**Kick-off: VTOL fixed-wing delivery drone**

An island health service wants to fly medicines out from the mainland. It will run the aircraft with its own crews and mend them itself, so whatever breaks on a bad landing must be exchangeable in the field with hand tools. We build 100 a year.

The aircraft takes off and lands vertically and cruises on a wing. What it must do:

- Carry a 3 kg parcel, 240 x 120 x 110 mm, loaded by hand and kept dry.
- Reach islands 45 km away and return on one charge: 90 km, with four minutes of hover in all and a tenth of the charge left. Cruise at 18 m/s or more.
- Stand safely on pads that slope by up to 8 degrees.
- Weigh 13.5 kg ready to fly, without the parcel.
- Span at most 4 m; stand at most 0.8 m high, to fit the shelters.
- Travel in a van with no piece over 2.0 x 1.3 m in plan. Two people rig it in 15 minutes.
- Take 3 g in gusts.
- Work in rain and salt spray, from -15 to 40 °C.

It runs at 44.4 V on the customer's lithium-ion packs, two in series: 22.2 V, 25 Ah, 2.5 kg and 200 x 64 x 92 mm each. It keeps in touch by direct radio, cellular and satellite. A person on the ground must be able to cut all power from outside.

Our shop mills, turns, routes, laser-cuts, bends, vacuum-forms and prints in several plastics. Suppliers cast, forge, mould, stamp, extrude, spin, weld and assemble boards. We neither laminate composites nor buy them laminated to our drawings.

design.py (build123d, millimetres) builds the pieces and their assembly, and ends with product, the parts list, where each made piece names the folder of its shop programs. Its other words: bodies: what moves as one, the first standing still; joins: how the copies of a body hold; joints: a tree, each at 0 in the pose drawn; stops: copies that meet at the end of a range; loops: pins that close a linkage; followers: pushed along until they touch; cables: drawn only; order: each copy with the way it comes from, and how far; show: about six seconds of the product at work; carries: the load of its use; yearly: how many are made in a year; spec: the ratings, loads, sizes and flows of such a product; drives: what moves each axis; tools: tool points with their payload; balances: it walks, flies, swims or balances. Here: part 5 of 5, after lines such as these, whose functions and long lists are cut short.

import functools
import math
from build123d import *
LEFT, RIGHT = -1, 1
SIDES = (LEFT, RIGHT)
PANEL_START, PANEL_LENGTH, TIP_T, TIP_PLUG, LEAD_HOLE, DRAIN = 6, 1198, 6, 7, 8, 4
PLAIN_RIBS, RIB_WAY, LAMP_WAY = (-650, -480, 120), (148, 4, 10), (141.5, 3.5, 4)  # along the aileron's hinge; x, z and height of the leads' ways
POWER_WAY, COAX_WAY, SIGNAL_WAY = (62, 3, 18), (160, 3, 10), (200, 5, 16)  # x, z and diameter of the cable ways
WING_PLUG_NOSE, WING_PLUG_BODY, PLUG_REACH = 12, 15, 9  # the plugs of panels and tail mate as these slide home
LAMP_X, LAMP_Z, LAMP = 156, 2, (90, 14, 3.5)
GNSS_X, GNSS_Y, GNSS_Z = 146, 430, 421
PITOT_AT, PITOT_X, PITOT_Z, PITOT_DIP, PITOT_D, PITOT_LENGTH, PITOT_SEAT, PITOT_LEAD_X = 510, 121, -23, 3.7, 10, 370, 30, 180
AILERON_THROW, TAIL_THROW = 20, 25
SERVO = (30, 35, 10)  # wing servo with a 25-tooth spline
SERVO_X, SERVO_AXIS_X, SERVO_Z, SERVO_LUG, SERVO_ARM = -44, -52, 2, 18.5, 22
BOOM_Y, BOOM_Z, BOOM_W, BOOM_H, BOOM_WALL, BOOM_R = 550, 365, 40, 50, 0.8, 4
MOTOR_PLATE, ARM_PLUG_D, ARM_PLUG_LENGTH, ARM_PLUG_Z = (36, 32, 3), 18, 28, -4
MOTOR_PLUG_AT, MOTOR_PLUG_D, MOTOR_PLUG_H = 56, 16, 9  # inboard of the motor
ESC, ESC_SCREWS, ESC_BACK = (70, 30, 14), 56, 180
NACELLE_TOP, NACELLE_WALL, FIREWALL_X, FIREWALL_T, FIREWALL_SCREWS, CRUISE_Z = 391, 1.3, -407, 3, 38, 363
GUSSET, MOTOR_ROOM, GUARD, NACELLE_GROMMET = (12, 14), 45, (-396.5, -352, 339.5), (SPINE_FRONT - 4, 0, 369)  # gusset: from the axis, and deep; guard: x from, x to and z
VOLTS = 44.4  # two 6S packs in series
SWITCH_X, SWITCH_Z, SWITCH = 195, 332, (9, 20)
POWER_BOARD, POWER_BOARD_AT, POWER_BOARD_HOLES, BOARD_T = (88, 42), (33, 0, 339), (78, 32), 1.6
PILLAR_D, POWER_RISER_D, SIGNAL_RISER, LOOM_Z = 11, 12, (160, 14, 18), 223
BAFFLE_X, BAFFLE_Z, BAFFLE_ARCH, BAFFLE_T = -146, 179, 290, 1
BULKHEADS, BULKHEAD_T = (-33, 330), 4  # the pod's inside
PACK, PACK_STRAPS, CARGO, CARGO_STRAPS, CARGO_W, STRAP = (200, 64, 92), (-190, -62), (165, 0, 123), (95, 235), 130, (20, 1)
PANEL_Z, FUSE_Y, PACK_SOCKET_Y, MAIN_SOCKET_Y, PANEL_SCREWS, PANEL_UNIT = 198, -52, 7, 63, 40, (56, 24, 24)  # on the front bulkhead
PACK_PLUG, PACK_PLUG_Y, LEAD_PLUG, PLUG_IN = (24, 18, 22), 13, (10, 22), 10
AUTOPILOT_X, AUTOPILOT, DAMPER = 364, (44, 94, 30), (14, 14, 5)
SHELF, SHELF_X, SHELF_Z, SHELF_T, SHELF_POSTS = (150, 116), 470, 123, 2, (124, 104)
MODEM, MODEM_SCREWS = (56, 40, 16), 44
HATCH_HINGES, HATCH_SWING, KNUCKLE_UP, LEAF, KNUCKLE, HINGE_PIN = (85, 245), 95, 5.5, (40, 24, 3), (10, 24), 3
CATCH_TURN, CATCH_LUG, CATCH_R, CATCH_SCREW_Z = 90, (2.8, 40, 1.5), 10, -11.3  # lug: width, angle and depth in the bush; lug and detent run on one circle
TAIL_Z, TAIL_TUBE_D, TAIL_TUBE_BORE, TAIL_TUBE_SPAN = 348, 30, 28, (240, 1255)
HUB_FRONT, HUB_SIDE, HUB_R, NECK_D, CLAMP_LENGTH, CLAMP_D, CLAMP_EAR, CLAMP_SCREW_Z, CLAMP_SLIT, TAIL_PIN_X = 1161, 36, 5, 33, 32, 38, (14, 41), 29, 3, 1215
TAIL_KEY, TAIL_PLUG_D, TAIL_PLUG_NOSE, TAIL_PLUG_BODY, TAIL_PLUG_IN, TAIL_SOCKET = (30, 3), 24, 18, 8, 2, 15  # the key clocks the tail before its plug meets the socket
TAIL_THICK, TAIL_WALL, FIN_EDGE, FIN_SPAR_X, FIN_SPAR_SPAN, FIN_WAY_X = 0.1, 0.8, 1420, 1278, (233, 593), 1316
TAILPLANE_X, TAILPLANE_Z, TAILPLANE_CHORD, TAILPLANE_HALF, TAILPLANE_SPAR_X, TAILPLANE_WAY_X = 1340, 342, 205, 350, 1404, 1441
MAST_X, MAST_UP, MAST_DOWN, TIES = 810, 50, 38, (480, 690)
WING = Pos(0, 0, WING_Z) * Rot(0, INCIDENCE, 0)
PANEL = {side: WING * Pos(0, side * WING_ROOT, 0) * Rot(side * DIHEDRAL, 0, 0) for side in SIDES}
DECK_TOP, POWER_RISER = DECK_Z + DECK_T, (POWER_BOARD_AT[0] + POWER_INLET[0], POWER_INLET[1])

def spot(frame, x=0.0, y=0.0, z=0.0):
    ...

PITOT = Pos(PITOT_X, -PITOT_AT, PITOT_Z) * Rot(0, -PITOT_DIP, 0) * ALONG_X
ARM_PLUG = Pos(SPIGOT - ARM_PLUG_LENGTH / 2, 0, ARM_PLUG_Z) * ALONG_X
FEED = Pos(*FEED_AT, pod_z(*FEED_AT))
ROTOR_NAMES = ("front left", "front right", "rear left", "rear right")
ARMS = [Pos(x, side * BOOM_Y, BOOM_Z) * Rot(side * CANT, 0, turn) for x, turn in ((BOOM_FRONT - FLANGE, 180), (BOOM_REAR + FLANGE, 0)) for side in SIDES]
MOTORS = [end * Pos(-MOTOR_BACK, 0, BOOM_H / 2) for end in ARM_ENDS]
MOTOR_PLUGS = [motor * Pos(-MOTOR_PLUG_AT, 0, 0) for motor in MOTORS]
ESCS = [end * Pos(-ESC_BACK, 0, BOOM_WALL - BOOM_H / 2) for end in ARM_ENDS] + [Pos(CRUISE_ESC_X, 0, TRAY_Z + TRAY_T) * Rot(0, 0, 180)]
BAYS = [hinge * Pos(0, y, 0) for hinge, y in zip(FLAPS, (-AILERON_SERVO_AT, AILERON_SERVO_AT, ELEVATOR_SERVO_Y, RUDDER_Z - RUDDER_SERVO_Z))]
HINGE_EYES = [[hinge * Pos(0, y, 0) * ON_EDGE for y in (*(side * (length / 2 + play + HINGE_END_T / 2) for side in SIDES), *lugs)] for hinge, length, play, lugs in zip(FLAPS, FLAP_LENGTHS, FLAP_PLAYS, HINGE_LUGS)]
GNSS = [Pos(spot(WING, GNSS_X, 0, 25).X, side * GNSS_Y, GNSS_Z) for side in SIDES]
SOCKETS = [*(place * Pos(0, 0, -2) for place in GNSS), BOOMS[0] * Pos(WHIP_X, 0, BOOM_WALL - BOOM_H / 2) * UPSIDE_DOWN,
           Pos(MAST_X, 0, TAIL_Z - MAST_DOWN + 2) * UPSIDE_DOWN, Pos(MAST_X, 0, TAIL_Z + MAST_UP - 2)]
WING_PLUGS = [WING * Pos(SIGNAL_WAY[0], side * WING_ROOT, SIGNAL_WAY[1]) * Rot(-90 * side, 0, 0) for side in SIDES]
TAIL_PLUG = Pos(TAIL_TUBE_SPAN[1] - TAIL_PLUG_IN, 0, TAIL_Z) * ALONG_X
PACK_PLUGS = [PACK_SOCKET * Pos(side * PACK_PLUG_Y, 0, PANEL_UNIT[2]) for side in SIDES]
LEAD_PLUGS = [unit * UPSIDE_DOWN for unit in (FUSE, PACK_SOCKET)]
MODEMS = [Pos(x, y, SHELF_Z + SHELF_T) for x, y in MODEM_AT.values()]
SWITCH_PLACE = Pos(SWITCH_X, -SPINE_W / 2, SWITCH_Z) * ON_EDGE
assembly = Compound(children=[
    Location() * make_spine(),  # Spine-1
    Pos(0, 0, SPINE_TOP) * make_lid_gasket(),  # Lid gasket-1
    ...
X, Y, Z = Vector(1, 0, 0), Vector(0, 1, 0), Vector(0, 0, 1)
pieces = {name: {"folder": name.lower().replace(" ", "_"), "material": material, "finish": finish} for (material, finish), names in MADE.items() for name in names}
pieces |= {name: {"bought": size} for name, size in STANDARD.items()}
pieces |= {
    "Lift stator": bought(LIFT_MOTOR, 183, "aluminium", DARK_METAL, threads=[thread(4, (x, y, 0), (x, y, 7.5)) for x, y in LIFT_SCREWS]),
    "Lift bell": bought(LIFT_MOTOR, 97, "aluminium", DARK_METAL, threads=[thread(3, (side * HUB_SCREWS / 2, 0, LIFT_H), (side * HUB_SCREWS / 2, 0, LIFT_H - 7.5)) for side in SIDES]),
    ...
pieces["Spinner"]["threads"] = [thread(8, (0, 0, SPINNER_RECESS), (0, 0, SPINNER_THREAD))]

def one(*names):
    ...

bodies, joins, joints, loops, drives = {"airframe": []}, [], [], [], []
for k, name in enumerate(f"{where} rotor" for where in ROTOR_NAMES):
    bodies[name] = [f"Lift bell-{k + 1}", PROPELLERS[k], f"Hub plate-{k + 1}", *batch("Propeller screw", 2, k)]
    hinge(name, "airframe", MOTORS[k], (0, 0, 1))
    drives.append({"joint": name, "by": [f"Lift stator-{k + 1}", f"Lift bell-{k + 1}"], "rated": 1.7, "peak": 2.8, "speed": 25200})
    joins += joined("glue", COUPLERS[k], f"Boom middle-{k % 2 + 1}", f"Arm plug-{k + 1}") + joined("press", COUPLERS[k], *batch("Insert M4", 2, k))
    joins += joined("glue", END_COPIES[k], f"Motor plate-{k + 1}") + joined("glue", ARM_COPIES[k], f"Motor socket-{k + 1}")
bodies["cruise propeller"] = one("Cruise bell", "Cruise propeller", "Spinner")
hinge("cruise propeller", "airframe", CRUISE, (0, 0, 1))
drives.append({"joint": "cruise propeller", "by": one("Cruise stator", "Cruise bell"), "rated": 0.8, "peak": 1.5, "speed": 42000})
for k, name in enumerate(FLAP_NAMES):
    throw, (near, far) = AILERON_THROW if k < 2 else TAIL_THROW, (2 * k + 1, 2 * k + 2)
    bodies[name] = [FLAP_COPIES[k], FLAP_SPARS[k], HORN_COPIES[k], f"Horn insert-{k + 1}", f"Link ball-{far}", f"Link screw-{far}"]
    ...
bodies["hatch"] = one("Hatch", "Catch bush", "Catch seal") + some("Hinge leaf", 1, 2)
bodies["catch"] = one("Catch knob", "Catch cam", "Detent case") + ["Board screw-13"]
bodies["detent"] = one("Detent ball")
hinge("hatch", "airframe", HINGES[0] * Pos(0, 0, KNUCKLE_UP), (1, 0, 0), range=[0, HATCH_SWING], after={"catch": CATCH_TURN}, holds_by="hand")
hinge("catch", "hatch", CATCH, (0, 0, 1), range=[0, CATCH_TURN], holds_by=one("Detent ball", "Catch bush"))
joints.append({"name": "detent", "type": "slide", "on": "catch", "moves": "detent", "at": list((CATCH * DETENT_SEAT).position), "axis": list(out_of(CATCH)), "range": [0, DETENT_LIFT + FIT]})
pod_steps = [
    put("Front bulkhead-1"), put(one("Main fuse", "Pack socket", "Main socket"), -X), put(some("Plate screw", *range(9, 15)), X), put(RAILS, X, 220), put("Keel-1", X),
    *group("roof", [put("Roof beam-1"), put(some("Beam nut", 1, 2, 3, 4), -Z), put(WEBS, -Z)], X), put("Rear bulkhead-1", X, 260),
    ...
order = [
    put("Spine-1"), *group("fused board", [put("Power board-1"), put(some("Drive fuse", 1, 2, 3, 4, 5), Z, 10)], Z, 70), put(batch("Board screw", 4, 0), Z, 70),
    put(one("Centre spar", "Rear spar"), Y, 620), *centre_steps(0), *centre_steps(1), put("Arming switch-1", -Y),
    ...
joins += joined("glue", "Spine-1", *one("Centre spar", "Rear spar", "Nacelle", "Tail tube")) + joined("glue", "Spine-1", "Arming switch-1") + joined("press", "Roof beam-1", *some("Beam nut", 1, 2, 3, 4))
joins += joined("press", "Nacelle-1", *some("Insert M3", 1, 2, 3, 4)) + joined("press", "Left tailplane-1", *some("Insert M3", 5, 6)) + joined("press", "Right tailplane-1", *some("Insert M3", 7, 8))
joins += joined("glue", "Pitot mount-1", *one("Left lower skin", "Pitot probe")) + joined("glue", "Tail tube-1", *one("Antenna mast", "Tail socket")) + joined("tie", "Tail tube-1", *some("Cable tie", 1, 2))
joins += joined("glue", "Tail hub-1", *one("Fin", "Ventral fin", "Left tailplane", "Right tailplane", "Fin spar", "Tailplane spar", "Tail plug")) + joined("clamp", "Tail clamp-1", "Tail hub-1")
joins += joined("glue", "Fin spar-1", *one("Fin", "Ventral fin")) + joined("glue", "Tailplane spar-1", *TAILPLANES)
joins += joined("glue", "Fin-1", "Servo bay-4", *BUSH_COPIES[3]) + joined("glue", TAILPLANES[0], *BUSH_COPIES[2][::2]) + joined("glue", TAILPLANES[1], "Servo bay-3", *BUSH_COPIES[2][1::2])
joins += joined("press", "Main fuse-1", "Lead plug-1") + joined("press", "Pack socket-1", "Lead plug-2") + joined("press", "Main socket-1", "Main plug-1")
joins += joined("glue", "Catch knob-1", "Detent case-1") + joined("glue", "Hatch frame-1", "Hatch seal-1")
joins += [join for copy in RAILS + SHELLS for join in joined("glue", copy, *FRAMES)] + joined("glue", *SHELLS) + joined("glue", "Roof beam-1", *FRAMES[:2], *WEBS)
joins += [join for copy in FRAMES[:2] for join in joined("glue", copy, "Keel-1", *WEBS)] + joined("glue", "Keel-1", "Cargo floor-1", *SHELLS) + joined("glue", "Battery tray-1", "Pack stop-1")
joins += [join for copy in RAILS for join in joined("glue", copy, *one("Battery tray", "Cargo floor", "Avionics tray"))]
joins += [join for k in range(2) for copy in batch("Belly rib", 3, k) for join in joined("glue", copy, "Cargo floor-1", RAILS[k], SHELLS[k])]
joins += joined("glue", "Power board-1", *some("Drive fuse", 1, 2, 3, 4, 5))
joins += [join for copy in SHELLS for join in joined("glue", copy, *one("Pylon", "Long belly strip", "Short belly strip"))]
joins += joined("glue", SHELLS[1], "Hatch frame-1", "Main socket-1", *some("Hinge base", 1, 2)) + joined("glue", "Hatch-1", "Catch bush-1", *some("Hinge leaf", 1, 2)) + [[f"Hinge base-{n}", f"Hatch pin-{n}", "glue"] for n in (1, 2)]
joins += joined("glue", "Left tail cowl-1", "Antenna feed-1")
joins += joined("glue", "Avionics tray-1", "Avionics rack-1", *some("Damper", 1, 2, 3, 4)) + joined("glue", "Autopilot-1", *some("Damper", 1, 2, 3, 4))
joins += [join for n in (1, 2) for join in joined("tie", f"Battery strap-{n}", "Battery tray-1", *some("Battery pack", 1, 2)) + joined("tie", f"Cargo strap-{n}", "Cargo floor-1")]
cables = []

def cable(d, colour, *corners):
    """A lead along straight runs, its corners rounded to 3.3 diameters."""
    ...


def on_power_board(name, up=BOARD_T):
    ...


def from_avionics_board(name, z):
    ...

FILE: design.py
def riser(side, aft, out, start, top):
    """Up behind the cargo bay, forward under the roof beam, and up the pylon in one quarter of a riser."""
    x, y = SIGNAL_RISER[0] + 4 * aft, side * (SIGNAL_RISER[1] + 4 * out)
    behind, roof = AUTOPILOT_X + 4 + 6 * aft, LOOM_Z + 5 * aft
    return (behind, y, start), (behind, y, roof), (x, y, roof), (x, y, top)


panel_x, panel_top = BULKHEADS[0] - PANEL_UNIT[2] / 2, PANEL_Z + PANEL_UNIT[1] / 2
for side, pack_plug_at, lead_plug_at, colour in zip(SIDES, PACK_PLUGS, LEAD_PLUGS, ("red", "black")):
    end = spot(pack_plug_at, 0, 0, PACK_PLUG[2])
    cable(9, "black", (BAFFLE_X + 10, side * PACK[1] / 2, DECK_TOP + PACK[2]), (BAFFLE_X + 10, side * PACK[1] / 2, PANEL_Z + 14), end - X * 22, end)  # the bow lets the plug be drawn out
    foot = (POWER_RISER[0], side * POWER_RISER[1])
    cable(6, colour, *(spot(lead_plug_at, 0, 0, LEAD_PLUG[1] + out) for out in (0, 22)), (*foot, PANEL_Z + 4), (*foot, POWER_BOARD_AT[2]))
cable(6, "red", (panel_x, PACK_SOCKET_Y + PANEL_UNIT[0] / 2, PANEL_Z), (panel_x, MAIN_SOCKET_Y - PANEL_SCREWS / 2 - 5, PANEL_Z))
cable(6, "red", *((panel_x - 6, y, panel_top + up) for y, up in ((MAIN_SOCKET_Y - 6, 0), (MAIN_SOCKET_Y - 6, 22), (FUSE_Y - 6, 22), (FUSE_Y - 6, 0))))

for k, name in enumerate(ROTOR_NAMES):
    side, front = SIDES[k % 2], k < 2
    x, plug, arm_socket = POWER_WAY[0] + (-3.3 if front else 3.3), on_power_board(name), ARMS[k] * ARM_PLUG
    to_wing = [plug, (plug.X, plug.Y, 375), *([spot(WING, x - 12, side * 22, 3)] * front), spot(WING, x, side * 60, 3)]
    in_the_boom = [spot(WING, x, side * (BOOM_Y + 2), 3)] if front else [spot(WING, x, side * (BOOM_Y - 2), 3), *((along, side * (BOOM_Y + 11), 351) for along in (86, 330))]
    cable(6, "red", *to_wing, *in_the_boom, spot(arm_socket, 0, 0, -65), arm_socket.position)
    # One turn of slack lets the arm come far enough off for a hand to reach its plug.
    slack = [spot(ARMS[k], *p) for p in ((100, -7, -20), (135, -7, -20), (135, -2, 20), (95, 3, 20), (95, 7, -20), (135, 7, -20))]
    cable(6, "red", *(spot(arm_socket, 0, 0, ARM_PLUG_LENGTH + out) for out in (0, 7)), *slack, *(spot(ESCS[k], -ESC[0] / 2 - out, 0, 7) for out in (10, 0)))
    cable(5, "black", spot(ESCS[k], ESC[0] / 2, 0, 7), spot(MOTOR_PLUGS[k], 0, 0, BOOM_WALL + 7 - BOOM_H), spot(MOTOR_PLUGS[k], 0, 0, -BOOM_WALL - 8))
    cable(5, "black", spot(MOTOR_PLUGS[k], MOTOR_PLUG_D / 2, 0, 4), spot(MOTORS[k], -27.5, 0, 4))
plug = on_power_board("cruise")
cable(6, "red", plug, (plug.X, 0, NACELLE_GROMMET[2]), (-75, 0, NACELLE_GROMMET[2]), spot(ESCS[4], -ESC[0] / 2 - 30, 0, 7), spot(ESCS[4], -ESC[0] / 2, 0, 7))
cable(3.2, "black", spot(ESCS[4], ESC[0] / 2, 0, 7), (GUARD[1], 0, 334), (FIREWALL_X + 20, 0, 333), (FIREWALL_X + 4, 0, CRUISE_Z - 22.8))  # three wires side by side

for k, side in enumerate(SIDES):
    panel, hand = PANEL[side], ("left", "right")[k]
    cable(5, "grey", *from_avionics_board(f"{hand} wing", 106), *riser(-side, 1, 1, 106, 373), spot(WING, 200, side * 30, 5), spot(WING, 200, side * 100, 5), spot(WING_PLUGS[k], 0, 0, -BOOM_W - 2))
    start, *upward = riser(-side, -1, -1, DECK_TOP + DAMPER[2] + AUTOPILOT[2], 376)
    cable(2.5, "brown", start, *upward, spot(WING, 156, side * 40, 6), (GNSS[k].position.X, side * GNSS_Y, 376), spot(SOCKETS[k], 0, 0, -6))

    def outboard(x, z, end):
        """From the back of the panel's plug, straight through the ribs."""
        return *(spot(WING_PLUGS[k], (x - 170) / 6, 0, WING_PLUG_BODY + out) for out in (0, 15)), *(spot(panel, x, side * s, z) for s in (140, end))

    cable(4, "grey", *outboard(184, RIB_WAY[1], 560), spot(BAYS[k], SERVO_X, -side * 60, SERVO_Z), spot(BAYS[k], SERVO_X, -side * SERVO[1] / 2, SERVO_Z))
    cable(2, "red", *outboard(*LAMP_WAY[:2], PANEL_LENGTH - 55), *(spot(panel, LAMP_X, side * (PANEL_LENGTH + s), LAMP_Z) for s in (-15, 3)))
    if side == LEFT:
        cable(2.5, "grey", *outboard(170, RIB_WAY[1], 400), spot(panel, PITOT_LEAD_X, 2 - PITOT_AT, RIB_WAY[1]), spot(panel * PITOT, 0, 0, PITOT_LEAD_X - PITOT_X), spot(panel * PITOT, 0, 0, PITOT_SEAT))

plug = on_power_board("avionics")
cable(4, "grey", *from_avionics_board("power", 114), *riser(LEFT, -1, 1, 114, 356), (plug.X, 0, 357), plug)
cable(4, "grey", *from_avionics_board("tail", 115), *riser(LEFT, 1, -1, 115, TAIL_Z), (215, 0, TAIL_Z), (TAIL_PIN_X - 60, 0, TAIL_Z + 7), spot(TAIL_PLUG, -7, 0, -TAIL_SOCKET))
cable(2.5, "grey", *from_avionics_board("switch", 115), *riser(RIGHT, 1, -1, 115, SWITCH_Z), (SWITCH_X, 4, SWITCH_Z), spot(SWITCH_PLACE, 0, 0, -12))
under_the_roof = lambda y, z: [(AUTOPILOT_X + 10, y, z), (AUTOPILOT_X + 10, y, LOOM_Z), (panel_x + 3, y, LOOM_Z), (panel_x + 3, y, panel_top)]
foot, bend = from_avionics_board("feed", 97)
cable(3, "red", foot, bend, (foot.X - 20, -34, 97), *under_the_roof(-34, 97))
for y in (-42, PACK_SOCKET_Y + 22):  # the autopilot's own supply, and the thermistors
    cable(3, "grey", *under_the_roof(y, DECK_TOP + DAMPER[2] + 16))
cable(5, "grey", *from_avionics_board("autopilot", 93), (AUTOPILOT_X + 19, 0, 93))
foot, bend = from_avionics_board("computer", 97)
modem_z = SHELF_Z + SHELF_T + MODEM[2] / 2
cable(3, "grey", foot, bend, (foot.X, 68, 97), (foot.X, 68, modem_z), (foot.X, 46, modem_z))
cable(3, "black", spot(MODEMS[3], 0, -MODEM[1] / 2, 8), spot(MODEMS[0], 0, MODEM[1] / 2, 8))
cable(3, "black", spot(MODEMS[3], MODEM[0] / 2, 0, 8), spot(MODEMS[2], -MODEM[0] / 2, 0, 8))
cable(3, "black", *(spot(MODEMS[n], x, 0, MODEM[2] + up) for n, x, up in ((3, 24, 0), (3, 24, 16), (1, -24, 16), (1, -24, 0))))
cable(2.5, "brown", spot(MODEMS[0], -MODEM[0] / 2, 0, 8), spot(MODEMS[0], -MODEM[0] / 2 - 12, 0, 8), *riser(RIGHT, -1, 1, modem_z, 369), spot(WING, 164, -40, 3), spot(WING, COAX_WAY[0], -480, 3),
      spot(WING, COAX_WAY[0], -BOOM_Y - 5, 3), (145, -BOOM_Y - 4, 344.5), spot(SOCKETS[2], 4.6, 0, -3.5))
for modem_at, side, socket_at in ((MODEMS[1], LEFT, SOCKETS[3]), (MODEMS[2], RIGHT, SOCKETS[4])):
    feed = spot(FEED, 0, 2 * side)
    cable(2.5, "brown", spot(modem_at, 24, 0, MODEM[2]), spot(modem_at, 24, 0, 70), (feed.X, feed.Y, 228), feed - Z * 6)
    under_tube = [(389, 2 * side, TAIL_Z - 19.2), (TIES[1] + 20, 2 * side, TAIL_Z - 19.2)]
    round_the_tube = [(740, 19, TAIL_Z - 9), (765, 18, TAIL_Z + 14)] * (side == RIGHT)
    cable(4, "black", feed + Vector(-8, 0, 6), (389, feed.Y, feed.Z + 6), *under_tube, *round_the_tube, spot(socket_at, -26, 0, -4), spot(socket_at, -4.6, 0, -4))
cable(4, "grey", spot(TAIL_PLUG, -3, -7, TAIL_PLUG_IN + TAIL_PLUG_BODY), (FIN_SPAR_X, -10, 351), (FIN_WAY_X, 0, 351), (FIN_WAY_X, 1, 388), spot(BAYS[3], SERVO_X, SERVO[1] / 2, SERVO_Z))
cable(4, "grey", spot(TAIL_PLUG, -3, 7, TAIL_PLUG_IN + TAIL_PLUG_BODY), (FIN_SPAR_X, 10, 353), (TAILPLANE_SPAR_X, -4, 353), (TAILPLANE_WAY_X, -4, 344), spot(BAYS[2], SERVO_X, -SERVO[1] / 2, SERVO_Z))

product = {
    "name": "VTOL fixed-wing delivery drone",
    "yearly": 100,
    "pieces": pieces,
    "bodies": bodies,
    "joins": joins,
    "joints": joints,
    "loops": loops,
    "stops": [{"joint": "hatch", "at": 0, "between": one("Hatch", "Hatch seal")}, {"joint": "hatch", "at": HATCH_SWING, "between": one("Hinge leaf", "Hinge base")},
              *({"joint": "catch", "at": at, "between": one("Catch knob", "Catch bush")} for at in (0, CATCH_TURN))],
    "followers": [{"joint": "detent", "between": one("Detent ball", "Catch bush"), "toward": -1}],
    "drives": drives,
    "tools": [{"on": "Cargo floor-1", "at": CARGO, "payload_kg": 3}],
    "carries": [{"on": ["Cargo floor-1"], "newtons": 30}],
    "balances": True,
    "cables": cables,
    "order": order,
    "show": [
        {"move": {"catch": CATCH_TURN}, "seconds": 0.4},
        {"move": {"hatch": HATCH_SWING}, "seconds": 0.7},
        {"move": {"hatch": 0}, "seconds": 0.7},
        {"move": {"catch": 0}, "seconds": 0.4},
        {"move": {f"{where} rotor": hand * 1080 for where, hand in zip(ROTOR_NAMES, (1, -1, -1, 1))}, "seconds": 1.6, "steady": True},
        {"move": {"cruise propeller": 720, "left aileron": AILERON_THROW, "right aileron": -AILERON_THROW, "elevator": -TAIL_THROW, "rudder": TAIL_THROW}, "seconds": 0.8, "steady": True},
        {"move": {"cruise propeller": 1800, "left aileron": -AILERON_THROW, "right aileron": AILERON_THROW, "elevator": TAIL_THROW, "rudder": -TAIL_THROW}, "seconds": 1.2, "steady": True},
        {"move": {"cruise propeller": 2520, "left aileron": 0, "right aileron": 0, "elevator": 0, "rudder": 0}, "seconds": 0.8, "steady": True},
    ],
    "spec": {"size": [None, 3540, None], "grams": 13500, "volts": VOLTS},
}
